**Background**

Spraying contractors and farm co-operatives treat small, steep or wet plots that a tractor can't enter. They need an agricultural spraying drone: a six-rotor, battery-powered machine that carries liquid and sprays it from above. It is sold through dealers, and its users repair it at the field's edge. Planned volume is 2,000 a year.

**Goals**

- Carry 10 kg of liquid and fly loaded for 10 minutes on one battery.
- Spray at least 3.5 L/min over a swath of about 4 m.
- Let one person exchange battery and liquid by hand, without tools. No exchanged item may weigh over 7 kg when full.
- Fold by hand, without tools, to 1.75 × 0.70 × 0.75 m (length, width, height) for a pickup's bed.
- Let two people carry the filled machine by its sides.

**Constraints**

- Ready to fly, with rotors turning, it covers at most 2.5 × 2.15 m, to suit farm tracks.
- Empty mass with battery: at most 25 kg.
- Everything except the landing gear stays 170 mm above the ground, clear of stubble.
- It survives touchdown at 1 m/s with full tanks.
- It works from 0 to 40 °C in pesticide drift, dust and mud, and is hosed down daily.
- It takes the users' stock of 8 mm spray hose and 110-degree flat-fan tips in quarter-turn caps.
- Factory cost, with one battery: below US$2,000.
- The maker is a plastics and light-metal shop with hand assembly. It can't laminate composites, and has no room for large bonding jigs.

The designer's answer:

**Lift, power and load cases**

I estimate 21.6 kg empty with battery, so 31.6 kg at take-off, or 310 N. That is 52 N per rotor in hover. I want at least twice that at full throttle, 103 N, and choose a motor class with 137 N of peak thrust. The structure's load case is 137 N at every motor; the castings' stress and fatigue under it are still to be calculated.

The propellers are 710 mm across. Six discs give 2.38 m², and ideal hover power is 310 N × 7.3 m/s = 2.3 kW. I budget 4.2 kW from the battery. Ten minutes then take 700 Wh, and a 14-cell, 16 Ah pack holds 51.8 × 16 = 829 Wh.

Each motor gets 700 W at 3,000 rpm, at most 2.2 N·m against 2.5 rated. At 4,400 rpm torque grows with speed squared to 4.8 N·m, against 5.2 peak. Direct drive should do, without a gearbox, but 8% spare on an estimated power has to be proved on a thrust stand, or the top speed set lower. The lift passes through a headed screw to the lower of two 6901 bearings.

**Where the rotors stand**

Neighbouring motors are about 800 mm apart, which leaves 90 mm between propeller tips. A regular hexagon would fit the take-off area, but puts the end motors 800 mm from the centre. An end arm that long, folded 60 degrees down, would drive its motor into the ground. I pull the end motors in to 604 mm and spread the side motors to x = 780, y = 400. The swept area is 2.27 × 1.92 m.

**Two tanks with the battery between them**

One 10-litre tank is over 7 kg when full. Two tanks of 5 kg liquid each weigh about 5.5 kg, and hang either side of a central battery. The tanks lift straight up and the battery slides out forward, so neither has to wait for the other. One tank mould serves both sides, turned half round.

A cross member under the belly joins the tanks, so they drain together. A blow-moulded tank varies in length, so its bought dry-break valve seals on its side in the socket and may sit 2.5 mm high or low. The tank rests on bent aluminium hangers, and a sprung nylon catch holds it down.

**A frame without laminate**

Two plates 52 mm apart clamp the six arm roots. Carbon laminate would be lighter, but we can't make it and the cost aim won't carry it. The plates are laser-cut 2.5 mm 6061-T6. A moulded wall with foam gaskets closes the electronics' room between them. Tubular rails along the sides guard the tanks and serve as grips: 310 N over four brackets is 78 N each.

**Folding the arms**

Folded straight down, the 550 mm side arms would hit the ground, since their axes are only 480 mm up. They swing level by 90 degrees toward nose or tail. The folded side motors then stand only 143 mm apart. The end arms drop by 60 degrees, which takes their propellers out from between the side arms.

At peak lift a side joint carries 137 N × 0.55 m = 75 N·m. Over a 28 mm seat, whose contact forces act about 19 mm apart, that is a couple of 4 kN, too much to trust to a 6 mm hinge pin and polymer bushes. The arm's sleeve therefore lies in a milled U, whose legs pass above and below it, and a threaded collar draws the U tight. At the end arms the U opens downward, so there the hinge pin shares a couple of 137 × 0.432 / 0.019 = 3.1 kN. Its share has to be calculated, pin and bushes enlarged if they can't bear it, and the joint tested. An index plunger holds the arm open or folded while the collar is loose.

Roots and sleeves are A380 die castings, machined only at seats, threads and holes. One side root serves all four corners, turned over. The collar is moulded PA6-GF30.

The arms are bought 40 × 36 mm carbon tube. At the sleeve's mouth the stress is 137 × 494 / 2,160 = 31 MPa. Aluminium tube of the same size would add about 0.9 kg over 3.2 m.

**The motor end**

A die-cast mount and cap clamp the tube, and a 4 mm dowel sets the motor upright. The speed controller sits on the arm just inboard. In the frame it would heat a sealed room and need three long motor leads per arm. Here its die-cast finned lid lies in the rotor's wash.

The blades are moulded PA6-GF30, gated at the root so that the fibres run along them. They pivot on 10 mm posts of a milled hub. The clamp above seats on those posts, so its bolts tighten on metal and a wave washer alone sets the friction.

**Spraying**

The nozzles hang under the side motors, where the arms are widest apart. Two bought pumps give 2 L/min each, and each feeds two twin nozzles. Four 015 tips pass about 2.4 L/min at 3 bar, so a pump settles near 2.1 bar. The 8 mm hoses run under the arms and down inside the drop rods.

**Landing gear**

The four legs bolt under the side roots, so landing loads go straight into castings. At 2 g a leg carries 155 N; its 95 mm lean makes that 15 N·m at the flange. But stopping from 1 m/s at 2 g takes at least 1² / (4 × 9.81) = 0.025 m of give. These legs are stiffer, and strengthening alone would raise the shock. They need springs that still hold the radar 170 mm up at rest, must be recalculated for the load that remains, and may gain mass. Upper legs are ribbed PA6-GF30, with steel limiters under the screws because nylon creeps. Below them are 25 mm carbon tubes, and skids with rubber ends.

**Cables and water**

Two AWG12 wires and a throttle pair run inside each arm, with slack at the fold. Pumps and sensors plug into M8 sockets in the belly. Each sealed room has a gasket or sealant in its joints, and a membrane vent. The battery lead ends in a plug low on the nose; pulling it isolates the machine.

Full thrust draws about 252 A through the battery's 200 A fuse, and is meant to last only seconds. A blown fuse would drop the machine, so the fuse is a slow one. It and the battery's protection board are bought to pass 260 A for 60 s. That is only 3% above an estimate at 51.8 V, so the real draw must be measured before release, also on a low battery, and a larger fuse and board fitted or the throttle capped.

**Assembly and service**

1. Fit sockets, distribution board and wall to the bottom plate.
2. Add the finished arms, then legs and rails, and close with the top plate.
3. Bond the skids to the legs with the frame as jig, which spares a large fixture.
4. Fit the deck electronics, lower cover, pumps and cross member, then the upper cover, tanks, propellers and battery.

A propeller comes off with four screws, and an arm's controller is exchanged as a unit with its wires.

**Check against the brief**

- Payload 10 kg: met on thrust, 52 N × (4,400 / 3,000)² × 6 = 670 N at full speed against 310 N.
- Ten minutes loaded: 84% of the pack by calculation; to be tested.
- Flow: met by the pumps' rating, 4 L/min against 3.5. Swath: to be tested.
- Exchange without tools, under 7 kg: met by estimate, about 5.5 kg per full tank and 5.7 kg for the battery.
- Folded size: met, 1.57 × 0.63 × 0.68 m against 1.75 × 0.70 × 0.75 m.
- Carrying by the rails: to be tested.
- Take-off area: met, 2.27 × 1.92 m against 2.5 × 2.15 m.
- Empty mass: 21.6 kg is an estimate; to be weighed.
- Ground clearance: met ready to fly, 192 mm under the obstacle radar, of which the legs' springs may take 22; missed when folded, 38 mm under the end arms.
- Touchdown at 1 m/s: missed; the legs need at least 25 mm of give.
- Hose-down and controller temperature at 40 °C: to be tested.
- Dust, mud, pesticide on the ASA and PC-ABS parts, and the battery at 0 °C: not shown, to be tested too.
- Users' hose and tips: met, with 8 mm push-in fittings and quarter-turn caps for 110-degree tips.
- Cost: not costed; parts, tooling and labour must be priced at 2,000 a year before release. Cut aluminium plates, shared castings and tanks, and one motor type serve it.

Some weak spots remain. There is no stop button on board, so the flight controller is set to stop the rotors if the remote's signal fails on the ground. The arms have no fuses of their own. Each arm needs one that holds 42 A for seconds yet protects its wires, and room for all six has to be found on the distribution board. A folded end arm hangs only 38 mm above the ground, so for now the machine must be folded on level ground. The end arms must drop less, to stay 170 mm up. At 37 degrees they would hang at 173 mm and still clear the side arms, but the plunger's two notches in the 19 mm knuckle would run into each other. Knuckle, notches and stop have to be worked out anew.

The model below lacks these changes, and its legs still have no springs. Next:

1. Settle the arms' fuses and the legs; release waits for them.
2. Redraw the end arms' fold; it holds up only their roots and sleeves.

design.py (build123d, millimetres) builds the pieces and their assembly, and ends with product, the parts list, where each made piece names the folder of its shop programs. Its other words: bodies: what moves as one, the first standing still; joins: how the copies of a body hold; joints: a tree, each at 0 in the pose drawn; stops: copies that meet at the end of a range; order: each copy with the way it comes from, and how far; show: about six seconds of the product at work; limbs: a latch, tab or flap that bends as part of its piece; yearly: how many are made in a year; spec: the ratings, loads, sizes and flows of such a product; drives: what moves each axis; tools: tool points with their payload; balances: it walks, flies, swims or balances; harnesses: wires and cables with their ends, holds and runs, cut to length. Part 1 of 4:

FILE: design.py
"""Six-rotor crop-spraying drone: folding arms, twin saddle tanks, a slide-in battery and four drop nozzles."""
import math
from collections import namedtuple
from functools import cache

from build123d import *


# ---- Layout ----
ARM_Z = 480
SIDE_MOTOR_X, SIDE_MOTOR_Y, SIDE_ANGLE = 780, 400, 24
END_MOTOR_Y = 604
SIDE_REACH, END_REACH = 550, 432  # hinge pin to motor axis
SIDE_FOLD, END_FOLD, BLADE_FOLD = 90, 60, 90
DRAFT, CAST_DRAFT, CORE_DRAFT, LEAST_DRAFT = 1, 1.5, 2.5, 0.55
FOAM_SEAL_FREE, FOAM_SEAL_T = 2, 1.35  # closed-cell gaskets round the electronics, squeezed by a third
VENT_HOLE, VENT_PATCH, VENT_PATCH_T = 2.5, 8, 0.3  # each sealed room breathes through a membrane

PLATE_T, FRAME_HALF = 2.5, 26
FLOOR_Z, ROOF_Z = ARM_Z - FRAME_HALF, ARM_Z + FRAME_HALF
BELLY_Z, DECK_Z = FLOOR_Z - PLATE_T, ROOF_Z + PLATE_T
NOTCH_X, NOTCH_Y = 33, 145
PLATE_QUARTER = [(NOTCH_X, NOTCH_Y), (NOTCH_X, 181), (88, 181), (88, 140), (104, 137), (160, 160), (180, 124), (250, 124)]
TANK_BAY = (111, 219, 70.4)  # from x, to x, half length
POST_X, POST_Y, POST_D = 80, 173, 9
WALL_QUARTER = [(30.5, 95, 3), (30.5, 133, 6), (98.6, 133, 6), (120.4, 84, 6), (110, 72, 3)]  # the wall round the electronics
WALL_T, WALL_PEG, WALL_PEG_D, TANK_RIB_Y = 2.5, (57, 137), 4, 45
LOOM_HOLE, LOOM_BORE, LOOM_DROP = 20, 9, 10  # an XT60 passes the wall's holes
HATCH_Y, HATCH_W, HATCH_L = 51, 140, 54  # openings in the deck, over the arms' plugs and the board's screws
SEAL_QUARTER, SEAL_RIB_T = [(63, 130, 8), (63, 82, 6), (78, 74, 8)], 1.8  # where the upper cover seals on the deck
RAIL_X, RAIL_D, BRACKET_Y, BRACKET_T = 282, 20, 83, 18
BRACKET_SCREWS_X = (200, 238)
PANEL_X, PANEL_YS, PANEL_THREAD, PANEL_PITCH, PANEL_L = 102, (-51, 36, -36), 8, 0.5, 10  # M8 sockets in the belly, for pump, flow meter and sensor
FEED_GROMMET, DATA_GROMMET, DATA_AT = (14, 29), (4, 7), (78, -62)  # bore and hole

# ---- Fold joint: origin on the arm's axis at the pin, +X outward, pin on the -Y side ----
TUBE_D, TUBE_BORE, TUBE_START, TUBE_END = 40, 36, 3, 27
PIN_OFFSET, PIN_D, LUG_R, FORK_IN, FORK_OUT = 35, 6, 7.5, 15.2, 22.4
PIN_L, PIN_THREAD_L = 45, 9.5  # ISO 7379 shoulder screw 6 x 45
BUSH_D, BUSH_L, BUSH_FLANGE, KNUCKLE_HALF, KNUCKLE_R = 8, 10, 1, 14, 9.5
HEEL_R, HEEL_ANGLE, HEEL_H = 16, 220, 13  # the knuckle's heel, which stops the fold
INDEX_ANGLE, INDEX_Z, INDEX_SEAT, INDEX_THREAD, INDEX_PIN, INDEX_STROKE = 205, -7.5, 20, 8, 5, 5  # the plunger that locks it open and folded
BARREL_R, CRADLE_R, RIDGE_R, RIDGE_PITCH, RIDGES = 24, 26, 27.3, 8.5, 5
CRADLE_TIP, CRADLE_TIP_R, CRADLE_LEG = 30, 24.8, 5
SLEEVE_R, SEAT_PLAY, SEAT_STOCK, SEAT_WRAP, SEAT_CUTTER = 22.4, 0.04, 0.5, 115, 16  # the milled seat of sleeve and cradle
COLLAR_FROM, COLLAR_TO, COLLAR_R, COLLAR_RIBS = 18, 56, 31, 20
LOCK_THREAD, LOCK_PITCH, LOCK_FROM, LOCK_TURNS = 48, 3, 34, 5
LOCK_RELIEF, LOCK_RELIEF_D, SOCKET_D, KEY_X = 6, 44, 40.2, 22
COLLAR_CONE_TO, COLLAR_TAPER, DRAG_CORD = 36, 0.1, 3  # an O-ring in the thread's relief keeps the collar from creeping
FLANGE_HALF, FLANGE_T, FLANGE_SCREW = 27.5, 8, 22.5
SIDE_FLANGES, END_FLANGES = (-174, -124), (-70, -34)

# ---- Motor end: origin where the motor's axis meets the tube's, +X outward ----
MOUNT_FROM, MOUNT_TO, MOUNT_HALF, MOUNT_TOP, MOUNT_GAP, MOUNT_WALL, MOUNT_DECK = -37, 38.5, 26.5, 32, 0.3, 2.5, 4
CLAMP_XS, CLAMP_Y, CLAMP_SEAT, CAP_BOTTOM, CAP_FLOOR, ROD_SEAT = (-30, 22), 23, -11.5, -25, 3.5, -27
DOWEL_D, DOWEL_L, DOWEL_Z, SADDLE_RIBS = 4, 10, 17, (-19, 0)  # the dowel sets the motor upright on its tube
SHROUD_WALL, SHROUD_PLAY, SHROUD_LOW, SHROUD_NOSE, SHROUD_TAIL = 2, 0.1, -5, 55, -58
SHROUD_SCREWS = [(-16, 24), (22, 24), (32, 5)]
MOTOR_D, MOTOR_TOP, BELL_LOW, STATOR_D, STACK = 90, 69, 38, 81, (42, 60)
SLOTS, POLES, SHAFT_D, BEARING_D, BEARING_W, BEARING_ZS = 36, 42, 12, 24, 6, (38, 56)
MOTOR_PCD, HUB_PCD, PILOT_D = 36, 20, 10  # the motor's standard foot (4 x M4) and propeller seat (4 x M3)
HUB_L, HUB_W, HUB_T, HUB_BLOCK = 78, 26, 5, 26
BRIDGE_T, BRIDGE_SEAT, PIVOT_R, EYE_R, EYE_T = 5, 2.5, 27, 12, 8
PIVOT_D, WASHER_D, WASHER_T, WAVE_GAP = 10, 20, 1.5, 0.7  # the clamp seats on the hub's posts, and a wave washer sets the blade's friction
HUB_H = HUB_T + 2 * WASHER_T + EYE_T + WAVE_GAP
BLADE_Z, BRIDGE_Z = MOTOR_TOP + HUB_T + WASHER_T + EYE_T / 2, MOTOR_TOP + HUB_H
# along the blade from its pivot: y and z of the leading edge, y and z of the trailing edge, thickness
BLADE_ROWS = [(11, 11.5, 0, -11.5, 0, 5), (23, 13, 0, -16, -0.5, 5), (37, 16, 5, -25, -6.5, 4.8), (56, 20, 9, -36, -12, 4.5),
              (85, 21, 10, -38, -11.5, 4.3), (130, 19, 10, -34, -6.5, 4), (190, 16, 9.5, -27, -1, 3.3), (255, 12, 8, -21, 2, 2.6),
              (328, 7, 5, -15, 1.5, 2)]
WINGLET_DROP, BLADE_EDGE, BLADE_STEPS = 8, 0.9, 28
ESC_FROM, ESC_TO, ESC_HALF, ESC_SKIRT, ESC_TOP, ESC_WALL = -178, -70, 22.8, 17, 36, 2
ESC_FLOOR, ESC_RIM, ESC_GASKET_W = TUBE_D / 2 + ESC_WALL, ESC_TOP - FOAM_SEAL_T, 3.4
DUCT_HALF, DUCT_TOP, LEAD_COVER_FROM, LEAD_COVER_TO, LEAD_COVER_T = 20, 38.2, -87, -47, 2
LEAD_SCREW_X, LEAD_SCREW_Y = -53, 15
SADDLE_X, SADDLE_L, SADDLE_GAP, EAR_TOP, EAR_Y, EAR_PITCH = -127, 30, 0.5, 4.5, 27, 22
ESC_BOARD_X, ESC_BOARD_Z, ESC_BOARD_L, ESC_BOARD_W, BOARD_T = -124, 24.5, 100, 38, 1.6
ESC_SCREW_X, ESC_SCREW_Y, SPOUT_X, SPOUT_D, ESC_VENT = 45, 14.5, -158, 20, (-98, 13)
FET_XS, FET_PITCH, FET_H, PAD_T, PAD_FREE = (22, 32), 8, 1, 0.8, 1  # on the board
CAN_D, CAN_L, CAN_X, CAN_Y, CAN_PITCH, CAN_BEND, CAN_HOLE = 12.5, 35, -1, 12.6, 5, 2.5, 1  # the link capacitors lie behind their leads
WIRE_PITCH, PHASE_PITCH, PHASE_X, WIRE_HOLE, FEED_HOLE = 7.2, 6, 46.5, 3, 5.5
MR60_W, MR60_H, MR60_MOUTH, MR60_Z, MR60_IN, MR60_OUT = 19, 8, -64, 28.4, 8, 12  # the motor's MR60 plug and socket
ESC_WIRE_HOLES = [(SPOUT_X - ESC_BOARD_X - 2.5, s * WIRE_PITCH / 2) for s in (1, -1)] + [(PHASE_X, k * PHASE_PITCH) for k in (1, 0, -1)]
HOOD_FROM, HOOD_TO, HOOD_TOP, SINK_T, FIN_H, FIN_PITCH, FINS = -165.5, -87.5, 41.4, 2, 3, 8.5, 9
HOSE_D, HOSE_DROP, BAND_X, BAND_W = 8, 28, -345, 12
ROD_D, ROD_BORE, ROD_TOP, ROD_LOW, HOLDER_D, HOLDER_NECK, HOLDER_STEP, HOLDER_LOW = 20, 17, -69, -180, 23, 16, -43, -85
HOSE_SLOT, SLOT_FLOOR = (-63, -47, 10), -4.5  # the centres of the slot's ends, and its width
HOLDER_FLAT, HOLDER_FLAT_L = -6.5, 4  # keeps the slot toward the hose
NOZZLE_CLAMP_L, NOZZLE_CLAMP_EAR, NOZZLE_CLAMP_PITCH, NOZZLE_SLIT, NOZZLE_SPLAY = 22, 14.5, 12, 2, 35

# ---- Landing gear ----
LEG_STATION, LEG_LEAN, KNEE_Z, LEG_JOINT_Z, LEG_FLANGE_T = 593, 95, 214, 188, 4
LIMITER_D, LIMITER_HEAD = 6, 1
LEG_WALL, LEG_POCKETS, LEG_ACCESSORY_ZS = 3.9, 7, (244, 299)
LEG_SPINE = 3.4  # a rib down the middle of the pockets
LEG_D, LEG_BORE, SPIGOT_L, SKID_Z, SKID_HALF, TEE_TOP, FOOT_L, FOOT_END = 25, 22, 34, 16, 250, 17, 34, 5
SKID_X = SIDE_MOTOR_X - LEG_STATION * math.cos(math.radians(SIDE_ANGLE))

# ---- Tanks and spray circuit ----
TANK_WALL, TANK_IN, TANK_OUT, TANK_TOP = 1.5, 92, 256, 622
SUMP_IN, SUMP_OUT, SUMP_Y, SUMP_PLAY = 112, 215, 67, 0.6
HANGER_X, HANGER_W, HANGER_T, HANGER_R, HANGER_Y, HANGER_TIP, HANGER_KNEE, HANGER_ANKLE, HANGER_LOW = 155, 26, 2.5, 3, SUMP_Y + SUMP_PLAY, 99, 305, 264, 244
CATCH_HOOK_Z, CATCH_BITE, CATCH_W, CATCH_T, CATCH_BASE_T, CATCH_SCREW_X, CATCH_SCREW_Y = 490, 3.5, 36, 2.6, 3.2, 226, 24  # holds the tank down
HANGER_PITCH, HANGER_SCREW_Y, HANGER_SCREW_Z = 13, 88, 253
SHOULDER_Z = DECK_Z + HANGER_T
FILLER_AT, FILLER_TILT, FILLER_NECK, FILLER_BORE = (221, 0, 656), 24, 81, 68
FILLER_THREAD, FILLER_PITCH, FILLER_START, CAP_BORE, CAP_GROOVE_D, CAP_GROOVE_W, CAP_RELIEF = 84, 4, -10.5, 81.5, 84.6, 2, 3.2
CAP_D, CAP_H, CAP_WALL, CAP_RIBS, GASKET_T = 92, 15, 2.5, 48, 2
CAP_LOW = CAP_WALL - CAP_H
GASKET_FREE, VENT_STEM, SEAL_CORD, SEAL_GROOVE = 2.5, 3, 1.5, (2, 1.15)  # gaskets are squeezed by 20%, O-rings by 23%
TICK_X, TICK_Z, TICK_PITCH, TICKS = 186, 525, 18, 5
OUTLET_X, OUTLET_Z, OUTLET_NECK, OUTLET_BORE = 140, 298, 33, 25
OUTLET_THREAD, OUTLET_PITCH, OUTLET_START, NUT_BORE, NUT_GROOVE_D = 36, 3.5, 299.6, 33.5, 36.6
NUT_LOW, NUT_H, NUT_D, NUT_LIP, NUT_LAND, VALVE_D, VALVE_FLANGE = 292, 14, 43, 2.5, 1.2, 26, 2
# The tank's valve plugs into a socket and seals on its side, so that the tank may be 2.5 mm long or short
NOSE_D, NOSE_L, NOSE_BORE, NOSE_SEAL_Z, COUPLING_CORD, COUPLING_GROOVE, COUPLING_THREAD, COUPLING_FLOAT = 16, 24, 9, -16.5, 2, (2.7, 1.55), 25, 2.5
TROUGH_X, TROUGH_Y, TROUGH_TOP, TROUGH_LOW, TROUGH_WALL, TROUGH_DRAFT = 170, 25, 281.5, 242, 2.5, 2
TROUGH_RIB_FROM, TROUGH_RIB_PITCH, TROUGH_RIBS = 54, 18, 7
DRAIN_X, DRAIN_D, DRAIN_NECK, DRAIN_L, DRAIN_WAIST, DRAIN_WAIST_D = 109, 26, 12, 25, (-11, -7), 20
DRAIN_THREAD, DRAIN_SPIGOT, DRAIN_RELIEF, DRAIN_RELIEF_D = 20, 11, 2, 18
# Air stays in the cross member above the sockets' mouths, so ports and sensor lie below them
PORT_X, PORT_Z, PORT_THREAD, LEVEL_X, LEVEL_Z = 131, 252, 10, -70, 257  # the sensor falls dry before the ports do
RADAR_W, RADAR_H, RADAR_T, RADAR_Y, RADAR_Z, RADAR_SCREW_X, RADAR_SHEET = 76, 52, 16, -54, 223, 22, 2
RADAR_BOSS_X, RADAR_EAR_T = 36, 3
PUMP_Z, PUMP_FOOT_X, PUMP_FOOT_Y, PUMP_FOOT_T, PUMP_HALF = 389, 40, 22, 3.5, 20
PUMP_INLET, PUMP_OUTLET, METER_L = (72, 394), (92, 403), 30  # x and z

# ---- Covers, battery and electronics ----
COVER_WALL, COVER_X, COVER_Y, COVER_SKIRT, COVER_EAVE, COVER_TOP, COVER_CHAMFER, PLINTH_Z = 2.2, 96, 188, 494, 518, 529, 19, 531
COVER_HIP, COVER_BAY = (123, 108), (89.5, 77)
TUB_RIM, TUB_CHINE, TUB_LOW, TUB_FLAT = 470, 436, 418, (54, 70)
TUB_NOTCH_Y = 118
TUB_SCREW_X, TUB_SCREW_Y, PUMP_PLATE = 40, 56, (96, 130, 5)
BATTERY_X, BATTERY_Y, BATTERY_LOW, BATTERY_TOP, CASE_WALL, CASE_PORT, CASE_RIB_PITCH = 88, 108, 538.4, 620, 1.8, 6, 24
END_CAP_L, END_CAP_SEAT, HANDLE_X, HANDLE_Y, HANDLE_Z, HANDLE_H, HANDLE_SCREW_X = 24, 19, 78, -171, 576, 22, 68
CAP_LAP, FRONT_SILL, REAR_SILL = 0.8, -0.3, 0.4  # the underside rises at each joint, so that the latch cannot snag as the pack is drawn
CELL_BLOCK, CELL_Y, FOAM_T, FOAM_FREE, BUFFER = (155, 210, 72), 8, 3, 4.5, (70, 46, 12)  # the foam is squeezed by 27 to 33%
FOAM_SHEET, BUFFER_Z, BUFFER_PITCH, MANAGER_T = (138, 198), 569, 110, 16
BUTTON_Z, BUTTON_D, BUTTON_L, GAUGE_WELL = 612, 5, 9, 4
GAUGE_SOCKET, PACK_VENT = (-40, 604), (-50, 556)  # x and z
GUIDE_X, GUIDE_TOP, GUIDE_SCREW_Y, SLIDE_Z, TOE_T = 73, 537.6, 90, 533, 2.2
FOOT_IN, FOOT_T, FOOT_OUT, SLIDE_PLAY = 61, 2.5, 68, 0.4
GUIDE_FROM, GUIDE_TO, GUIDE_FLARE, GUIDE_MOUTH_L, GUIDE_LIPS, GUIDE_LIP_L = -126, 116, 4.5, 26, (-75, -5, 65), 35
LATCH_Y, LATCH_SCREW_X, LATCH_BASE_T, CATCH_Y, LATCH_W, LATCH_T = -163, 27, 3.5, -136, 44, 1.4
LEAD_X, LEAD_OUT_X, LEAD_Z, LEAD_BORE, LEAD_HOLE, PLUG_Z, SOCKET_Y, SOCKET_SCREW, SOCKET_SCREW_Y = 55, 46, 557, 18, 23, 443.5, -172, 13, -165
SOCKET_W, SHROUD_SIZE, CONTACT_D, CONTACT_PITCH, SIGNAL_PITCH = 34, (26, 12, 18), 8, 13, 7
PDB_L, PDB_W, PDB_Z, PDB_SCREW_X, PDB_SCREW_Y, FEED_PITCH = 136, 84, BELLY_Z + 8, 63, 36, 14
CONTROLLER, RADIO, POWER_MODULE, TAPE_T = (72, 52, 14), (56, 36, 13), (56, 36, 13), 3
RADIO_Y, POWER_MODULE_Y, UNIT_SOCKET_X, UNIT_SOCKET_Z, CABLE_SEAL_L, MAST_CABLE_Y = -107, 107, 17, 5.5, 6, -114
ARM_SOCKETS = [(48, -1), (48, 1), (-48, 1), (-48, -1), (0, -1), (0, 1)]  # each arm's place along the board, and its edge
HUB_SOCKETS = {  # family, place, turn and nets
    "J2": ("GH", (0, -19), 0, ["PWM1", "PWM2", "PWM3", "PWM4", "PWM5", "PWM6", "GND"]),
    "J3": ("GH", (-18, 20), 0, ["+5V", "+5V", "GND", "GND", "SPEED_R", "SPEED_L", "FLOW_R", "FLOW_L", "LEVEL", "CAN_H", "CAN_L", "VSENSE", "PACK_H", "PACK_L"]),
    "J4": ("XH", (11, 20), 0, ["MODULE", "GND", "+5V", "GND", "AUX", "GND"]),
    "J5": ("XH", (58, -24), 90, ["PUMP_R", "GND", "SPEED_R_OUT"]), "J6": ("XH", (-58, 24), 270, ["PUMP_L", "GND", "SPEED_L_OUT"]),
    "J7": ("GH", (58, 21), 90, ["AUX_FLOW_R", "GND", "FLOW_R_OUT"]), "J8": ("GH", (-58, -21), 270, ["AUX_FLOW_L", "GND", "FLOW_L_OUT"]),
    "J9": ("GH", (58, 0), 90, ["AUX_RADAR", "CAN_H", "CAN_L", "GND"]), "J10": ("GH", (-58, 0), 270, ["AUX_LEVEL", "GND", "LEVEL_OUT"]),
    "J17": ("GH", (24, -19), 0, ["PACK_H", "PACK_L"])}
ANTENNA_X, ANTENNA_Y, ANTENNA_TOP, ANTENNA_LOW, ANTENNA_THREAD = 253, -224, 649, 403, 14
MAST_FOOT, MAST_THREAD, MAST_STUD = 8, 10, 7  # the satellite receiver's mast screws into the antenna's base
STAY_T, STAY_SCREWS = 5, [(238, -105), (240, -118)]

PITCH = {3: 0.5, 4: 0.7, 5: 0.8, 6: 1, 8: 1, 10: 1, 20: 1.5, 25: 1.5}
UP, DOWN = (0, 0, 1), (0, 0, -1)
BOTH = (1, -1)
CUT = Mode.SUBTRACT


# ---- Sketches and features that the pieces share ----
def level(z):
    return Plane.XY.offset(z)


def across(x):
    """The plane at x, drawn in y and z; it faces +X."""
    return Plane.YZ.offset(x)


def facing(y):
    """The plane at y, drawn in x and z; it faces -Y."""
    return Plane.XZ.offset(-y)


def corners(x, y):
    return [(x, y), (-x, y), (-x, -y), (x, -y)]


def polar(radius, angle):
    return radius * math.cos(math.radians(angle)), radius * math.sin(math.radians(angle))


def bolt_circle(diameter):
    return [polar(diameter / 2, 45 + 90 * k) for k in range(4)]


def slope(angle):
    return math.tan(math.radians(angle))


def mirrored(half):
    """An outline from its right half."""
    return [*half, *[(-p[0], *p[1:]) for p in reversed(half)]]


def quartered(quarter):
    """An outline from the quarter that runs from the +y axis to the +x axis."""
    return mirrored([*quarter, *[(p[0], -p[1], *p[2:]) for p in reversed(quarter)]])


def shrunk(points, by):
    """A clockwise outline of (x, y, radius), moved inward."""
    moved = []
    for before, (x, y, radius), after in zip([points[-1], *points], points, [*points[1:], points[0]]):
        a, b = Vector(y - before[1], before[0] - x).normalized(), Vector(after[1] - y, x - after[0]).normalized()
        corner = Vector(x, y) + (a + b) * (by / (1 + a.dot(b)))
        moved.append((corner.X, corner.Y, radius + math.copysign(1, a.cross(b).Z) * by))
    return moved


def outline(plane, points, radius=0):
    """A polygon with round corners; a point's third number is its own radius."""
    with BuildSketch(plane) as sketch:
        Polygon(*[p[:2] for p in points], align=None)
        radii = [p[2] if len(p) > 2 else radius for p in points]
        for r in sorted(set(radii) - {0}):
            spots = [p[:2] for p, own in zip(points, radii) if own == r]
            fillet([v for v in sketch.vertices() if any(math.dist((v.X, v.Y), spot) < 1e-4 for spot in spots)], r)
    return sketch.sketch


def oblong(plane, u0, u1, v0, v1, radius=0):
    return outline(plane, [(u0, v0), (u1, v0), (u1, v1), (u0, v1)], radius)


def panel(plane, width, height, radius=0, at=(0, 0)):
    return oblong(plane, at[0] - width / 2, at[0] + width / 2, at[1] - height / 2, at[1] + height / 2, radius)


def discs(plane, diameter, spots=((0, 0),)):
    with BuildSketch(plane) as sketch:
        with Locations(*spots):
            Circle(diameter / 2)
    return sketch.sketch


def hexagon(plane, flats):
    with BuildSketch(plane) as sketch:
        RegularPolygon(flats / 2, 6, major_radius=False)
    return sketch.sketch


def drafted(sketch, amount, angle=DRAFT, mode=Mode.ADD):
    """Extrudes a sketch with draft; it narrows away from its plane."""
    solids = []
    for face in sketch.faces():
        pull = face.normal_at() * math.copysign(1, amount)
        prism = Solid.extrude(face, pull * abs(amount))
        walls = [wall for wall in prism.faces() if abs(wall.normal_at().dot(pull)) < 0.5]
        solids.append(prism.draft(walls, Plane(face.center(), z_dir=pull), angle))
    add(solids, mode=mode)


def turned(profile, plane=Plane.XY, mode=Mode.ADD):
    """Revolves a profile of (radius, height) about the plane's normal."""
    half = Plane(plane.origin, x_dir=plane.x_dir, z_dir=-plane.y_dir)
    revolve(outline(half, profile), Axis(plane.origin, plane.z_dir), mode=mode)


def thread_coils(profile, pitch, start, quarters):
    """A right-hand thread about Z, in quarter turns; profile: (radius, height) about the helix that begins at start."""
    coil = Solid.sweep(outline(Plane.XZ, profile).face(), Edge.make_helix(pitch, pitch / 4, profile[0][0]), is_frenet=True)
    return [Location((0, 0, start + k * pitch / 4), (0, 0, 90 * k)) * coil for k in range(quarters)]


def grip_ribs(count, radius, width, z, length, angle=DRAFT):
    """Round ribs about Z, their crests at radius."""
    drafted(discs(level(z), width, [polar(radius - width / 2, 360 * k / count) for k in range(count)]), length, angle)


def drilled(at, along, d, depth, **more):
    return {"at": tuple(at), "along": tuple(along), "d": d, "depth": depth, **more}


def tapped(at, along, size, thread, depth, **more):
    return drilled(at, along, size - PITCH[size], depth, tap=size, tap_depth=thread, **more)


def hole_room(hole):
    r, depth = hole.get("ream", hole["d"]) / 2, hole["depth"]
    mouth = [(r, -0.5)]
    if "tap" in hole:
        mouth = [(r, hole["tap_depth"]), (hole["tap"] / 2, hole["tap_depth"]), (hole["tap"] / 2, -0.5)]
    if "countersink" in hole:
        mouth = [(r, hole["countersink"] / 2 - r), (hole["countersink"] / 2 + 0.5, -0.5)]
    with BuildPart() as room:
        turned([(0, -0.5), (0, depth), (r, depth - 0.6 * r), *mouth], Plane(hole["at"], z_dir=hole["along"]))
    return room.part


def with_holes(blank, holes):
    """The blank after drilling, tapping and reaming."""
    with BuildPart() as piece:
        add(blank)
        add([hole_room(hole) for hole in holes], mode=CUT)
    return piece.part


def make_ring(outside, bore, length):
    with BuildPart() as ring:
        extrude(discs(Plane.XY, outside), length)
        Hole(bore / 2)
    return ring.part


# ---- The arms' places ----
Arm = namedtuple("Arm", "name x y heading reach roll spin parked")  # spin 1: anticlockwise from above; parked: the propeller's angle to its arm
# Three rotors turn each way, but their hands do not alternate all round
ARMS = [Arm("right front", SIDE_MOTOR_X, -SIDE_MOTOR_Y, -SIDE_ANGLE, SIDE_REACH, 0, -1, 92),
        Arm("right rear", SIDE_MOTOR_X, SIDE_MOTOR_Y, SIDE_ANGLE, SIDE_REACH, 180, 1, 88),
        Arm("left rear", -SIDE_MOTOR_X, SIDE_MOTOR_Y, 180 - SIDE_ANGLE, SIDE_REACH, 0, -1, 92),
        Arm("left front", -SIDE_MOTOR_X, -SIDE_MOTOR_Y, 180 + SIDE_ANGLE, SIDE_REACH, 180, 1, 88),
        Arm("front", 0, -END_MOTOR_Y, -90, END_REACH, 90, 1, 90),
        Arm("rear", 0, END_MOTOR_Y, 90, END_REACH, 90, -1, 90)]
SIDE_ARMS, END_ARMS = ARMS[:4], ARMS[4:]


def at_motor(arm):
    return Location((arm.x, arm.y, ARM_Z), (0, 0, arm.heading))


def at_rotor(arm):
    return at_motor(arm) * Rot(0, 0, arm.parked)


def at_root(arm):
    return at_motor(arm) * Pos(-arm.reach, 0, 0)


def at_hinge(arm):
    return at_root(arm) * Rot(arm.roll, 0, 0)


def point(place, x=0, y=0, z=0):
    return [round(v, 3) for v in (place * Pos(x, y, z)).position]


def way(place, x, y, z):
    return [round(v, 6) for v in ((place * Pos(x, y, z)).position - place.position)]


def root_screw_spots(arms):
    return [tuple(point(at_root(arm), x, s * FLANGE_SCREW)[:2]) for arm in arms
            for x in (SIDE_FLANGES if arm in SIDE_ARMS else END_FLANGES) for s in BOTH]


# ---- Frame ----
BRACKET_SPOTS = [spot for x in BRACKET_SCREWS_X for spot in corners(x, BRACKET_Y + BRACKET_T / 2)]
HANGER_SPOTS = [(x + s * HANGER_PITCH / 2, y) for x, y in corners(HANGER_X, HANGER_SCREW_Y) for s in BOTH]
SOCKET_SPOTS = [(LEAD_X + s * SOCKET_SCREW, SOCKET_SCREW_Y) for s in BOTH]
DECK_NUT_SPOTS = corners(GUIDE_X, GUIDE_SCREW_Y) + HANGER_SPOTS + STAY_SCREWS
CATCH_SPOTS = corners(CATCH_SCREW_X, CATCH_SCREW_Y)
PANEL_SPOTS = [(s * PANEL_X, s * y) for s in BOTH for y in PANEL_YS]
PANEL_HOLES = [drilled((x, y, 0), UP, PANEL_THREAD - PANEL_PITCH, 7, tap=PANEL_THREAD, tap_depth=4, pitch=PANEL_PITCH) for x, y in PANEL_SPOTS]
BAY_VENT = (-DATA_AT[0], DATA_AT[1])


@cache
def frame_plate():
    with BuildPart() as plate:
        extrude(outline(Plane.XY, quartered(PLATE_QUARTER), 4), PLATE_T)
        for s in BOTH:
            extrude(oblong(Plane.XY, s * TANK_BAY[0], s * TANK_BAY[1], -TANK_BAY[2], TANK_BAY[2], 8), PLATE_T, mode=CUT)
        extrude(discs(Plane.XY, 4.5, root_screw_spots(ARMS) + corners(POST_X, POST_Y)), PLATE_T, mode=CUT)
        extrude(discs(Plane.XY, 3.2, BRACKET_SPOTS), PLATE_T, mode=CUT)
    return plate.part


def make_top_plate():
    with BuildPart() as plate:
        add(frame_plate())
        for s in BOTH:
            near, far = s * (HATCH_Y - HATCH_L / 2), s * (HATCH_Y + HATCH_L / 2)
            extrude(outline(Plane.XY, mirrored([(HATCH_W / 2, far, 20), (HATCH_W / 2, near, 8)])), PLATE_T, dir=UP, mode=CUT)
            extrude(panel(Plane.XY, HANGER_W + 4, 2 * (HANGER_Y + HANGER_T + HANGER_R), 1.5, (s * HANGER_X, 0)), PLATE_T, mode=CUT)
        extrude(discs(Plane.XY, 4.2, DECK_NUT_SPOTS), PLATE_T, mode=CUT)
        extrude(discs(Plane.XY, 8, SOCKET_SPOTS), PLATE_T, mode=CUT)  # a key reaches the power socket's screws
    return plate.part


def bottom_plate_blank():
    with BuildPart() as plate:
        add(frame_plate())
        for diameter, spots in ((FEED_GROMMET[1], [(0, 0)]), (DATA_GROMMET[1], [DATA_AT]), (VENT_HOLE, [BAY_VENT]), (WALL_PEG_D + 0.5, corners(*WALL_PEG)), (3.4, SOCKET_SPOTS),
                                (4.2, corners(PDB_SCREW_X, PDB_SCREW_Y) + corners(TUB_SCREW_X, TUB_SCREW_Y) + CATCH_SPOTS)):
            extrude(discs(Plane.XY, diameter, spots), PLATE_T, mode=CUT)
    return plate.part


def make_bottom_plate():
    return with_holes(bottom_plate_blank(), PANEL_HOLES)


def loom_seat(arm):
    """Where the arm's loom passes the wall's outer face; its Z points inward."""
    (x, y, _), heading = (WALL_QUARTER[2], SIDE_ANGLE) if arm in SIDE_ARMS else (WALL_QUARTER[0], 90)
    station = Vector(x - abs(arm.x), y - abs(arm.y)).dot(Vector(polar(1, heading)))
    return Plane(point(at_motor(arm), station, 0, -LOOM_DROP), x_dir=UP, z_dir=way(at_motor(arm), -1, 0, 0))


WALL_LINE, WALL_LOW, WALL_H = quartered(WALL_QUARTER), FLOOR_Z + FOAM_SEAL_T, 2 * (FRAME_HALF - FOAM_SEAL_T)
WALL_GASKET = shrunk(WALL_LINE, -1), shrunk(WALL_LINE, WALL_T + 1.8)
LOOM_SEATS = [loom_seat(arm) for arm in ARMS]
WALL_HOLES = [drilled(seat.origin, seat.z_dir, LOOM_HOLE, 10) for seat in LOOM_SEATS]


def bay_room():
    with BuildPart() as room:
        drafted(outline(level(WALL_LOW), shrunk(WALL_LINE, WALL_T)), WALL_H, LEAST_DRAFT)
    return room.part


def frame_wall_moulding():
    """It closes the room between the plates, with a gasket on each edge; its ribs guide the tanks."""
    base, (peg_x, peg_y) = level(WALL_LOW), WALL_PEG
    with BuildPart() as wall:
        drafted(outline(base, WALL_LINE), WALL_H, LEAST_DRAFT)
        for s in BOTH:
            drafted(panel(base, 2 * (SUMP_IN - 0.4), 3.5, 1, (0, s * TANK_RIB_Y)), WALL_H, LEAST_DRAFT)
            drafted(panel(base, WALL_PEG_D + 1, 2 * peg_y + WALL_PEG_D + 1, 2, (s * peg_x, 0)), WALL_T)
        drafted(discs(base, WALL_PEG_D, corners(peg_x, peg_y)), BELLY_Z + 0.3 - WALL_LOW)
        add(bay_room(), mode=CUT)
    return wall.part


def make_frame_wall():
    return with_holes(frame_wall_moulding(), WALL_HOLES)


BRACKET_HOLES = [drilled((x, BRACKET_T / 2, s * FRAME_HALF), (0, 0, -s), 2.3, 13) for x in BRACKET_SCREWS_X for s in BOTH]


def make_rail_bracket():
    """Its ribs face the tank, at y = 0."""
    web, knee, rim = 3, 250, FRAME_HALF - 3
    with BuildPart() as bracket:
        drafted(outline(facing(BRACKET_T), [(196.5, -FRAME_HALF - 1, 2), (knee, -FRAME_HALF - 1, 8), (RAIL_X + 13.5, -9, 12), (RAIL_X + 13.5, 9, 12),
                                            (knee, FRAME_HALF + 1, 8), (196.5, FRAME_HALF + 1, 2)]), BRACKET_T)
        extrude(panel(Plane.XY, 700, 60), FRAME_HALF, both=True, mode=Mode.INTERSECT)
        cells = [oblong(facing(0), x0, x1, z0, z1, 1.5) for x0, x1 in ((203, 218), (220, 235), (241, 252)) for z0, z1 in ((-rim, -9), (-7, 7), (9, rim))]
        cells += [oblong(facing(0), x0, x1, -11, 11, 1) for x0, x1 in ((198.5, 201.5), (236.5, 239.5))]
        cells += [outline(facing(0), [(254, s), (269.5, s), (271, s * 7), (275.5, s * 13.8, 0.7), (254, s * 22)], 1.5) for s in BOTH]
        drafted(Sketch(cells), web - BRACKET_T, mode=CUT)
        for y, depth in ((0, -4.5), (BRACKET_T, 4.5)):  # the screw bosses are cored from both faces
            drafted(Sketch([panel(facing(y), 3, 10, 1, (x, s * 18.5)) for x in BRACKET_SCREWS_X for s in BOTH]), depth, 2, CUT)
        drafted(discs(facing(0), RAIL_D + 0.4, [(RAIL_X, 0)]), web - BRACKET_T, LEAST_DRAFT, CUT)
    return with_holes(bracket.part, BRACKET_HOLES)


RAIL_HALF = BRACKET_Y + BRACKET_T - 3.2


def make_side_rail():
    return make_ring(RAIL_D, ROD_BORE, 2 * RAIL_HALF)


# ---- Fold joint ----
def about_pin(radius, angle):
    x, y = polar(radius, angle)
    return x, y - PIN_OFFSET


def on_index(radius, fold=0):
    """A place on the plunger's line, its Z away from the hinge pin; with fold, the sleeve's line that swings there."""
    return Plane((*about_pin(radius, INDEX_ANGLE + fold), INDEX_Z), x_dir=UP, z_dir=(*polar(1, INDEX_ANGLE + fold), 0))


PLUNGER_SEAT = on_index(INDEX_SEAT)
FORK_HOLES = [drilled((0, -PIN_OFFSET, FORK_OUT), DOWN, PIN_D - 0.2, 2 * FORK_OUT + 4, ream=PIN_D), tapped(PLUNGER_SEAT.origin, -PLUNGER_SEAT.z_dir, INDEX_THREAD, 13, 17, pitch=1)]
SIDE_ROOT_HOLES = FORK_HOLES + [tapped((x, y, z), (0, 0, -z / FRAME_HALF), 4, 9.5, 13) for x in SIDE_FLANGES for y, z in corners(FLANGE_SCREW, FRAME_HALF)]
END_ROOT_HOLES = FORK_HOLES + [tapped((x, y, z), (0, -y / FRAME_HALF, 0), 4, 9.5, 13) for x in END_FLANGES for y, z in corners(FRAME_HALF, FLANGE_SCREW)]


def fork_gap():
    with BuildPart() as gap:
        flare = 60 * slope(0.6)
        extrude(outline(across(-26), [(-12, FORK_IN - 0.2), (-72, FORK_IN - 0.2 + flare), (-72, 0.2 - FORK_IN - flare), (-12, 0.2 - FORK_IN)]), 38)
    return gap.part


def stop_face(fold):
    return [about_pin(r, HEEL_ANGLE - fold) for r in (KNUCKLE_R - 2, HEEL_R + 0.7)]


def knuckle_room(fold):
    face = stop_face(fold)
    with BuildPart() as room:
        extrude(discs(Plane.XY, 2 * KNUCKLE_R + 0.8, [(0, -PIN_OFFSET)]), FORK_OUT, both=True)
        extrude(outline(level(-0.4), [*face, (-HEEL_R - 0.5, face[1][1]), (-HEEL_R - 1, -PIN_OFFSET)]), FORK_OUT, dir=UP)
        add(fork_gap(), mode=Mode.INTERSECT)
    return room.part


def fork_gussets(fold):
    """Within the fork: above, the stop that the heel meets; below, the plunger's boss."""
    face = stop_face(fold)
    boss = [tuple(PLUNGER_SEAT.from_local_coords((0, side, depth)))[:2] for side, depth in ((8, 0), (-6.5, 0), (-6.5, -5.4))]
    with BuildPart() as gussets:
        extrude(outline(Plane.XY, [(0, -13), (0, face[0][1] + 1), *face, (face[1][0] - 2, -13)]), FORK_OUT, dir=UP)
        extrude(outline(Plane.XY, [(boss[0][0] - 0.6, -13), *boss, (-KNUCKLE_R - 0.3, -13)]), FORK_OUT, dir=DOWN)
        extrude(outline(across(-30), [(-12, 0.4), (-60, 1.2), (-60, -1.2), (-12, -0.4)]), 40, mode=CUT)
        add(fork_gap(), mode=Mode.INTERSECT)
    return gussets.part


def fork_pockets(fold):
    """Boss and stop are cored"""
    spot, depth = ((-7, -21), 5.5) if fold == SIDE_FOLD else ((-9.5, -23), 12)
    with BuildPart() as pockets:
        drafted(oblong(level(-FORK_OUT), -19.2, -12.4, -36, -23.5, 2), FORK_OUT - 4, 2)
        drafted(oblong(level(-FORK_OUT - 1), -16, -4, -21.5, -15.5, 2.5), 6.5, CORE_DRAFT)
        drafted(discs(level(FORK_OUT), 6.5, [spot]), -depth, CORE_DRAFT)
    return pockets.part


@cache
def root_casting(flanges, fold):
    """A barrel on two square flanges, with the pin's fork and the cradle that the collar locks."""
    start, bore = flanges[0] - FLANGE_T / 2 - 1, SLEEVE_R - SEAT_STOCK
    half_y, half_z = (FLANGE_HALF, FRAME_HALF) if flanges == SIDE_FLANGES else (FRAME_HALF, FLANGE_HALF)
    with BuildPart() as root:
        for s in BOTH:
            lug = outline(level(s * (FORK_IN - 1)), [(-20, -12), (-18, -24), (-6, -PIN_OFFSET - 4), (0, -PIN_OFFSET), (0, -12)])
            for part in (lug, discs(level(s * (FORK_IN - 1)), 2 * LUG_R, [(0, -PIN_OFFSET)])):
                drafted(part, s * (FORK_OUT - FORK_IN + 1), CAST_DRAFT)
        add(fork_gap(), mode=CUT)
        add(root_barrel(start))
        add(fork_gussets(fold))
        add(knuckle_room(fold), mode=CUT)
        add(fork_pockets(fold), mode=CUT)
        edge = FLANGE_T / 2 - half_z * slope(DRAFT)
        for x in flanges:
            if half_z == FRAME_HALF:
                for s in BOTH:
                    drafted(panel(Plane.XY, FLANGE_T, 2 * half_y, at=(x, 0)), s * half_z)
            else:
                extrude(outline(facing(0), [(x + u, z) for u, z in mirrored([(edge, half_z), (FLANGE_T / 2, 0), (edge, -half_z)])]), half_y, both=True)
        for rib in ([(1.2, half_z - 0.5), (2, 0), (1.2, 0.5 - half_z)], [(half_y - 0.08, 1.5), (half_y - 0.04, 0), (half_y - 0.08, -1.5)]):
            extrude(outline(across(flanges[0]), mirrored(rib)), flanges[1] - flanges[0])
        turned([(0, start), (21.8, start), (19.6, -4), (18, -3), (18.2, SEAT_STOCK), (bore - 0.1, SEAT_STOCK), (bore + 0.25, CRADLE_TIP), (0, CRADLE_TIP)], across(0), CUT)
        loft([oblong(across(x), -CRADLE_LEG - 2, 0, -z, z) for x, z in ((SEAT_STOCK, bore - 0.2), (CRADLE_TIP, bore + 0.15))], ruled=True, mode=CUT)
    return root.part


def root_barrel(start):
    with BuildPart() as barrel:
        turned([(0, start), (BARREL_R, start), (BARREL_R, -10), (CRADLE_R, -7), (CRADLE_R, COLLAR_FROM), (CRADLE_TIP_R, CRADLE_TIP), (0, CRADLE_TIP)], across(0))
        for k in range(RIDGES):
            turned([(0, -3.5), (BARREL_R - 1, -3.5), (RIDGE_R, -1.5), (RIDGE_R, 1.5), (BARREL_R - 1, 3.5), (0, 3.5)], across(COLLAR_FROM - 5 - k * RIDGE_PITCH))
        extrude(outline(across(0), [(-40, -40), (0.7 - CRADLE_LEG, -40), (-0.8 - CRADLE_LEG, 0), (0.7 - CRADLE_LEG, 40), (-40, 40)]), CRADLE_TIP, mode=CUT)
    return barrel.part


def milled_root(flanges, fold):
    """The cradle's legs reach past the sleeve's middle, so that metal carries the lift."""
    with BuildPart() as root:
        add(root_casting(flanges, fold))
        with BuildSketch(across(0)):
            with Locations((-(CRADLE_LEG + 1) / 2, 0)):
                SlotCenterToCenter(CRADLE_LEG + 1, 2 * (SLEEVE_R + SEAT_PLAY))
        extrude(amount=CRADLE_TIP, mode=CUT)
    return root.part


def make_side_root():
    return with_holes(milled_root(SIDE_FLANGES, SIDE_FOLD), SIDE_ROOT_HOLES)


def make_end_root():
    return with_holes(milled_root(END_FLANGES, END_FOLD), END_ROOT_HOLES)


def sleeve_holes(fold):
    notches = [on_index(KNUCKLE_R, angle) for angle in (0, fold)]
    return [*[drilled(notch.origin, -notch.z_dir, INDEX_PIN + 0.2, KNUCKLE_R - 1) for notch in notches],
            drilled((0, -PIN_OFFSET, KNUCKLE_HALF), DOWN, BUSH_D - 0.2, 2 * KNUCKLE_HALF + 4, ream=BUSH_D), tapped((KEY_X, -SLEEVE_R - SEAT_STOCK, 0), (0, 1, 0), 4, 5, 7.5)]


@cache
def sleeve_casting():
    stock, body = SEAT_STOCK, SLEEVE_R + SEAT_STOCK
    with BuildPart() as sleeve:
        turned([(0, -stock), (body, -stock), (body, CRADLE_TIP + 1), (LOCK_THREAD / 2 + stock, LOCK_FROM - 1), (LOCK_THREAD / 2 + stock, COLLAR_TO + stock), (0, COLLAR_TO + stock)], across(0))
        drafted(outline(Plane.XY, [(0, -PIN_OFFSET), about_pin(HEEL_R, HEEL_ANGLE), about_pin(HEEL_R - 1.5, HEEL_ANGLE + 10), about_pin(KNUCKLE_R - 0.3, HEEL_ANGLE + 60)]), HEEL_H, LEAST_DRAFT)
        for s in BOTH:
            drafted(discs(Plane.XY, 2 * KNUCKLE_R, [(0, -PIN_OFFSET)]), s * KNUCKLE_HALF)
            drafted(outline(Plane.XY, [(0.5, -14), (0.5, -PIN_OFFSET), (7.5, -PIN_OFFSET - 4), (14.5, -23), (14.5, -14)]), s * (KNUCKLE_HALF - 1), CAST_DRAFT)
            drafted(discs(level(s * KNUCKLE_HALF), 5, [(7.3, -25.2)]), s * (2 - KNUCKLE_HALF), CORE_DRAFT, CUT)
            drafted(discs(level(s * KNUCKLE_HALF), BUSH_D - 1, [(0, -PIN_OFFSET)]), -s * KNUCKLE_HALF, CORE_DRAFT, CUT)
        turned([(0, -stock), (TUBE_BORE / 2 + 0.2, -stock), (TUBE_BORE / 2, TUBE_START + stock), (SOCKET_D / 2 - 1.5, TUBE_START + stock),
                (SOCKET_D / 2 - 0.3, COLLAR_TO + stock), (0, COLLAR_TO + stock)], across(0), CUT)
    return sleeve.part


def make_arm_sleeve(fold):
    crest, relief = LOCK_THREAD / 2, LOCK_RELIEF_D / 2
    with BuildPart() as sleeve:
        add(sleeve_casting())
        turned([(0, TUBE_START), (SOCKET_D / 2, TUBE_START), (SOCKET_D / 2, COLLAR_TO - 0.5), (SOCKET_D / 2 + 0.5, COLLAR_TO), (crest - 1.5, COLLAR_TO), (crest, COLLAR_TO - 1.5),
                (crest, LOCK_FROM), (relief, LOCK_FROM), (relief, LOCK_FROM - LOCK_RELIEF), (30, LOCK_FROM - LOCK_RELIEF), (30, 60), (0, 60)], across(0), CUT)
        extrude(discs(across(0), LOCK_THREAD), -SEAT_STOCK, mode=CUT)
        with BuildSketch(across(0)):
            SlotArc(Edge.make_circle(SLEEVE_R + SEAT_CUTTER / 2, start_angle=-SEAT_WRAP, end_angle=SEAT_WRAP), SEAT_CUTTER)
        extrude(amount=LOCK_FROM - LOCK_RELIEF + 1, mode=CUT)
    return with_holes(sleeve.part, sleeve_holes(fold))


def collar_moulding():
    """Along Z, as the arm runs. Its cone draws the root's cradle onto the sleeve."""
    bore, throat = (LOCK_THREAD - LOCK_PITCH) / 2, CRADLE_R - COLLAR_TAPER * (COLLAR_CONE_TO - COLLAR_FROM)
    with BuildPart() as collar:
        turned([(0, COLLAR_FROM), (28.4, COLLAR_FROM), (27.3, COLLAR_TO - 3), (25.8, COLLAR_TO), (0, COLLAR_TO)])
        with BuildSketch(level(COLLAR_FROM), mode=Mode.PRIVATE) as ribs:
            with PolarLocations(COLLAR_R - 3, COLLAR_RIBS):
                RectangleRounded(6, 4.6, 1.4)
        drafted(ribs.sketch, 31)
        turned([(0, COLLAR_FROM), (CRADLE_R, COLLAR_FROM), (throat, COLLAR_CONE_TO), (bore - 0.05, COLLAR_CONE_TO), (bore - 0.27, COLLAR_TO), (0, COLLAR_TO)], mode=CUT)
    return collar.part


def make_lock_collar():
    with BuildPart() as collar:
        add(collar_moulding())
        extrude(discs(level(COLLAR_CONE_TO), LOCK_THREAD), COLLAR_TO, mode=CUT)
    return collar.part


PLUNGER_NOSE, PLUNGER_HEX = KNUCKLE_R + 0.5 - INDEX_SEAT, 4


def make_plunger_body():
    """Bought with its pin and spring; z = 0 is the face that seats on the root."""
    with BuildPart() as body:
        extrude(discs(Plane.XY, INDEX_THREAD), PLUNGER_NOSE)
        extrude(hexagon(Plane.XY, 10), PLUNGER_HEX)
        Hole(INDEX_PIN / 2)
        extrude(discs(level(PLUNGER_NOSE + 4), INDEX_PIN + 1), INDEX_STROKE + 2.3, mode=CUT)
    return body.part


def make_plunger_pin():
    pin, tip, collar = INDEX_PIN / 2 - 0.02, PLUNGER_NOSE - INDEX_STROKE, PLUNGER_NOSE + 4.3
    with BuildPart() as plunger:
        turned([(0, tip), (pin - 0.5, tip), (pin, tip + 0.5), (pin, collar), (pin + 0.45, collar), (pin + 0.45, collar + 2), (pin, collar + 2), (pin, PLUNGER_HEX),
                (4.5, PLUNGER_HEX), (4.5, 10), (7, 12), (7, 16, 1.5), (0, 16)])
    return plunger.part


def make_arm_tube(reach):
    """Roll-wrapped carbon tube, supplied cut, and drilled in one jig for its key screw, spout and dowel."""
    with BuildPart() as tube:
        extrude(discs(across(TUBE_END), TUBE_D), TUBE_START - reach - TUBE_END)
        extrude(discs(across(TUBE_END), TUBE_BORE), TUBE_START - reach - TUBE_END, mode=CUT)
        extrude(discs(Plane.XY, SPOUT_D, [(SPOUT_X, 0)]), TUBE_D, mode=CUT)
        extrude(discs(Plane.XY, DOWEL_D + 0.1), TUBE_D, mode=CUT)
        if reach == SIDE_REACH:
            extrude(discs(facing(0), 4.2, [(KEY_X - reach, 0)]), TUBE_D, both=True, mode=CUT)
        else:
            extrude(discs(Plane.XY, 4.2, [(KEY_X - reach, 0)]), -TUBE_D, mode=CUT)
    return tube.part


# ---- Motor mount ----
def mount_side(z):
    return MOUNT_HALF - (z - MOUNT_GAP) * slope(CAST_DRAFT)


def on_mount_side(x, z, s, out=0):
    """A place on the mount's drafted side, its Z square to it."""
    return Plane((x, s * mount_side(z), z), z_dir=(0, s, slope(CAST_DRAFT))).offset(out)


CLAMP_SPOTS = [(x, s * CLAMP_Y) for x in CLAMP_XS for s in BOTH]
SHROUD_SEATS = [on_mount_side(x, z, s, SHROUD_WALL) for s in BOTH for x, z in SHROUD_SCREWS]
SHROUD_HOLES = [drilled(seat.origin, -seat.z_dir, 3.4, SHROUD_WALL + 2) for seat in SHROUD_SEATS]
MOUNT_HOLES = ([tapped((x, y, MOUNT_GAP), UP, 3, 10, 13) for x, y in CLAMP_SPOTS]
               + [drilled((0, 0, TUBE_D / 2), UP, DOWEL_D - 0.2, MOUNT_TOP - TUBE_D / 2 + 3, ream=DOWEL_D - 0.03)]
               + [drilled((x, y, MOUNT_TOP), DOWN, 4.5, MOUNT_DECK + 2) for x, y in bolt_circle(MOTOR_PCD)]
               + [tapped(seat.offset(-SHROUD_WALL).origin, -seat.z_dir, 3, 5.5, 8) for seat in SHROUD_SEATS])
CAP_HOLES = ([drilled((x, y, -MOUNT_GAP), DOWN, 3.4, 13) for x, y in CLAMP_SPOTS]
             + [drilled((0, 0, -TUBE_D / 2 - 0.5), DOWN, 6.6, 10, countersink=13.4)])


def mount_casting():
    inner, ceiling = MOUNT_HALF - MOUNT_WALL, MOUNT_TOP - MOUNT_DECK
    with BuildPart() as mount:
        drafted(oblong(level(MOUNT_GAP), MOUNT_FROM, MOUNT_TO, -MOUNT_HALF, MOUNT_HALF, 3), MOUNT_TOP - MOUNT_GAP, CAST_DRAFT)
        bay = [(-33.5, 19.5, 2), (-26, 19.5, 0.5), (-26, inner, 1.8), (-19.5, inner, 1.8), (-19.5, 20.5, 0.5), (-12.5, 20.5, 0.5), (-12.5, inner, 1.8), (18.5, inner, 1.8),
               (18.5, 20, 0), (20.8, 19, 0)]
        for room in (bay, [(23.2, 20.5, 2), (MOUNT_TO - MOUNT_WALL, 20.5, 2)]):
            drafted(outline(level(MOUNT_GAP), [*room, *[(x, -y, r) for x, y, r in reversed(room)]]), ceiling - MOUNT_GAP, 2, CUT)
        for x in SADDLE_RIBS:  # spread the clamp's force along the tube
            drafted(panel(level(ceiling), 3.6, 2 * inner + 1.6, at=(x, 0)), 6 - ceiling, CAST_DRAFT)
        drafted(discs(level(ceiling), 2 * DOWEL_D + 0.5), TUBE_D / 2 - 1 - ceiling, CAST_DRAFT)
        extrude(discs(across(MOUNT_FROM), TUBE_D), TUBE_END - MOUNT_FROM + 0.5, mode=CUT)
    return mount.part


def make_motor_mount():
    return with_holes(mount_casting(), MOUNT_HOLES)

def mount_cap_rooms():
    inner, floor = MOUNT_HALF - MOUNT_WALL, CAP_BOTTOM + CAP_FLOOR
    with BuildPart() as rooms:
        loft([oblong(level(z), -24.5 + end, 16.5 - end, -half, half, 2) for z, end, half in ((-MOUNT_GAP, 0, inner), (CLAMP_SEAT, 0.5, inner - 0.5), (floor, 1, inner - 6))], ruled=True)
        loft([oblong(level(z), x0, x1, -half, half) for z, x0, x1, half in ((-MOUNT_GAP, 26.8, 36, inner), (CLAMP_SEAT, 27.3, 35.5, inner - 0.5), (-20.7, 27.7, 31, inner - 5))], ruled=True)
    return rooms.part


def mount_cap_casting():
    with BuildPart() as cap:
        loft([oblong(level(z), MOUNT_FROM + back, MOUNT_TO - nose, side - MOUNT_HALF, MOUNT_HALF - side, 3)
              for z, back, nose, side in ((-MOUNT_GAP, 0, 0, 0), (CLAMP_SEAT - 1, 0.4, 0.4, 0.4), (CAP_BOTTOM, 0.8, 7, 7))], ruled=True)
        drafted(outline(level(-MOUNT_GAP), [(36, -24), (46, -24), (52, -18), (52, 18), (46, 24), (36, 24)], 2), -2.5, 3)  # closes the shroud's nose
        loft([oblong(level(z), 29, x, -half, half, 1) for z, x, half in ((CLAMP_SEAT - 1, 38, 12.5), (-17.5, 37.8, 12.3), (CAP_BOTTOM + 0.5, 33.5, 12))], ruled=True)  # the chin
        add(mount_cap_rooms(), mode=CUT)
        turned([(0, ROD_SEAT), (11, ROD_SEAT), (12, CAP_BOTTOM + 1), (8.5, -TUBE_D / 2 - 0.5), (0, -TUBE_D / 2 - 0.5)])
        drafted(oblong(level(CAP_BOTTOM), HOLDER_FLAT - 3.5, HOLDER_FLAT, -5, 5, 0.5), ROD_SEAT - HOLDER_FLAT_L + 1 - CAP_BOTTOM, CAST_DRAFT)  # keys the rod holder
        extrude(discs(across(MOUNT_FROM), TUBE_D), TUBE_END - MOUNT_FROM + 2, mode=CUT)
        for x, y in CLAMP_SPOTS:
            drafted(panel(level(CAP_BOTTOM), 7.6, 12, 3.7, (x, y * 1.1)), CLAMP_SEAT - CAP_BOTTOM, CORE_DRAFT, CUT)
    return cap.part


def make_mount_cap():
    return with_holes(mount_cap_casting(), CAP_HOLES)


def shroud_body(inset=0):
    half, base = mount_side(SHROUD_LOW) + SHROUD_WALL - inset, level(SHROUD_LOW)
    with BuildPart() as body:
        drafted(oblong(base, SHROUD_TAIL + inset, 48 - inset, -half, half, 4 - inset), 40, CAST_DRAFT)
        extrude(outline(facing(0), [(-70, 30 - inset), (30 + inset, 30 - inset), (33 + inset, 34.4 - inset), (41 - inset / 2, 34.4 - inset),
                                    (51 - inset * 1.25, 21), (60, 45), (-70, 45)]), 40, both=True, mode=CUT)
        nose = [(40, half - 1), (49.5 - inset * 0.4, half - 1), (SHROUD_NOSE + 0.5 - inset, 21.5 - inset * 0.4)]
        drafted(outline(base, [*nose, *[(x, -y) for x, y in reversed(nose)]], 1.5), 27 - inset, CAST_DRAFT)
    return body.part


def shroud_moulding():
    with BuildPart() as shroud:
        add(shroud_body())
        add(shroud_body(SHROUD_WALL - SHROUD_PLAY), mode=CUT)
        half = mount_side(SHROUD_LOW) + SHROUD_PLAY
        drafted(oblong(level(SHROUD_LOW), MOUNT_FROM - 1.5, 37, -half, half), 42, CAST_DRAFT, CUT)
        drafted(oblong(level(SHROUD_LOW), -70, 0, -DUCT_HALF - 1.5, DUCT_HALF + 1.5), 42, CAST_DRAFT, CUT)
        extrude(outline(facing(0), [(-70, -6), (5, -6), (1, 18, 3), (-70, 20)]), 40, both=True, mode=CUT)
    return shroud.part


def make_mount_shroud():
    return with_holes(shroud_moulding(), SHROUD_HOLES)


# ---- Motor, a bought unit
def make_motor_stator():
    with BuildPart() as stator:
        seat, (low, high) = (BEARING_D - 0.01) / 2, BEARING_ZS
        turned([(seat, MOUNT_TOP), (30, MOUNT_TOP), (30, 36.5), (22, 39), (15, 39), (15, 49), (26, 49), (26, STACK[0]), (29.5, STACK[0]), (29.5, STACK[1]), (26, STACK[1]),
                (26, 52), (15, 52), (15, high + BEARING_W), (seat, high + BEARING_W), (seat, high), (seat - 1.2, high), (seat - 1.2, low + BEARING_W), (seat, low + BEARING_W)])
        with BuildSketch(level(STACK[0])):
            with PolarLocations(34, SLOTS):
                Rectangle(11, 2.4)
            with PolarLocations(STATOR_D / 2 - 0.7, SLOTS):
                Rectangle(1.2, 5.4)
        extrude(amount=STACK[1] - STACK[0])
        extrude(discs(level(MOUNT_TOP), 4, bolt_circle(MOTOR_PCD)), 7, mode=CUT)
    return stator.part


def make_motor_winding():
    with BuildPart() as winding:
        turned([(30, STACK[0] - 2.5), (39, STACK[0] - 2.5), (39, STACK[1] + 2.5), (30, STACK[1] + 2.5)])
        with BuildSketch(level(STACK[0])):
            with PolarLocations(34.5, SLOTS):
                Rectangle(11, 2.4)
        extrude(amount=STACK[1] - STACK[0], mode=CUT)
    return winding.part


def make_motor_rotor():
    rim, shaft, shoulder = MOTOR_D / 2, SHAFT_D / 2, BEARING_ZS[1] + BEARING_W
    with BuildPart() as rotor:
        turned([(2.5, BEARING_ZS[0]), (shaft, BEARING_ZS[0]), (shaft, shoulder), (7.5, shoulder), (7.5, 63), (13.5, 63), (15, 66), (rim - 4, 65), (rim - 1.8, 63), (rim - 1.8, BELL_LOW),
                (rim - 0.8, BELL_LOW), (rim, BELL_LOW + 2), (rim, 62), (rim - 0.5, 62.5), (rim, 63), (rim, 65), (rim - 2, 67), (22, MOTOR_TOP), (PILOT_D / 2 - 0.02, MOTOR_TOP),
                (PILOT_D / 2 - 0.02, MOTOR_TOP + 2), (PILOT_D / 2 - 0.5, MOTOR_TOP + 2.5), (0, MOTOR_TOP + 2.5), (0, 50), (2.5, 50)])
        with BuildSketch(level(STACK[0])):
            with PolarLocations(STATOR_D / 2 + 1.9, POLES):
                Rectangle(2.8, 4.8)
        extrude(amount=STACK[1] - STACK[0])
        extrude(discs(level(MOTOR_TOP), 3, bolt_circle(HUB_PCD)), -6, mode=CUT)
    return rotor.part


def make_shaft_screw():
    """Its wide head bears on the lower bearing's inner ring and carries the lift."""
    with BuildPart() as screw:
        turned([(0, -3), (6.5, -3), (7.5, -2), (7.5, 0), (2.5, 0), (2.5, 10), (0, 10)])
        extrude(hexagon(level(-3), 4), 2, mode=CUT)
    return screw.part


# ---- Propeller ----
PIVOTS = [(s * PIVOT_R, 0) for s in BOTH]
HUB_TAPS = [tapped((x, y, HUB_H), DOWN, 5, 15, HUB_H + 5) for x, y in PIVOTS]


def make_propeller_hub():
    with BuildPart() as hub:
        with BuildSketch():
            SlotOverall(HUB_L, HUB_W)
        extrude(amount=HUB_T)
        extrude(panel(Plane.XY, HUB_BLOCK, HUB_W), HUB_H)
        extrude(discs(Plane.XY, PIVOT_D, PIVOTS), HUB_H)
        Hole(PILOT_D / 2)
        with Locations(*bolt_circle(HUB_PCD)):
            Hole(1.7)
    return with_holes(hub.part, HUB_TAPS)


def make_blade_clamp():
    with BuildPart() as bridge:
        with BuildSketch():
            SlotOverall(HUB_L, HUB_W)
        extrude(amount=BRIDGE_T)
        chamfer(bridge.edges().group_by(Axis.Z)[-1], 1)
        with Locations(level(BRIDGE_T)), Locations(*PIVOTS):
            CounterBoreHole(2.6, 5, BRIDGE_T - BRIDGE_SEAT)
        with Locations(level(BRIDGE_T)), Locations(*bolt_circle(HUB_PCD)):  # the propeller comes off whole
            CounterBoreHole(1.7, 3, BRIDGE_T - BRIDGE_SEAT)
    return bridge.part


def blade_rows():
    """The blade's sections at even steps, on smooth curves through the given ones."""
    rates = [[(v - u) / (b[0] - a[0]) for u, v in zip(a, b)] for a, b in zip(BLADE_ROWS, BLADE_ROWS[1:])]
    slopes = [rates[0], *([2 * p * q / (p + q) if p * q > 0 else 0 for p, q in zip(a, b)] for a, b in zip(rates, rates[1:])), rates[-1]]
    rows = []
    for step in range(BLADE_STEPS + 1):
        x = BLADE_ROWS[0][0] + (BLADE_ROWS[-1][0] - BLADE_ROWS[0][0]) * step / BLADE_STEPS
        k = sum(row[0] < x for row in BLADE_ROWS[1:-1])
        h = BLADE_ROWS[k + 1][0] - BLADE_ROWS[k][0]
        t = (x - BLADE_ROWS[k][0]) / h
        rows.append([(1 + 2 * t) * (1 - t) ** 2 * a + t * (1 - t) ** 2 * h * p + t * t * (3 - 2 * t) * b + t * t * (t - 1) * h * q
                     for a, b, p, q in zip(BLADE_ROWS[k], BLADE_ROWS[k + 1], slopes[k], slopes[k + 1])])
    return rows
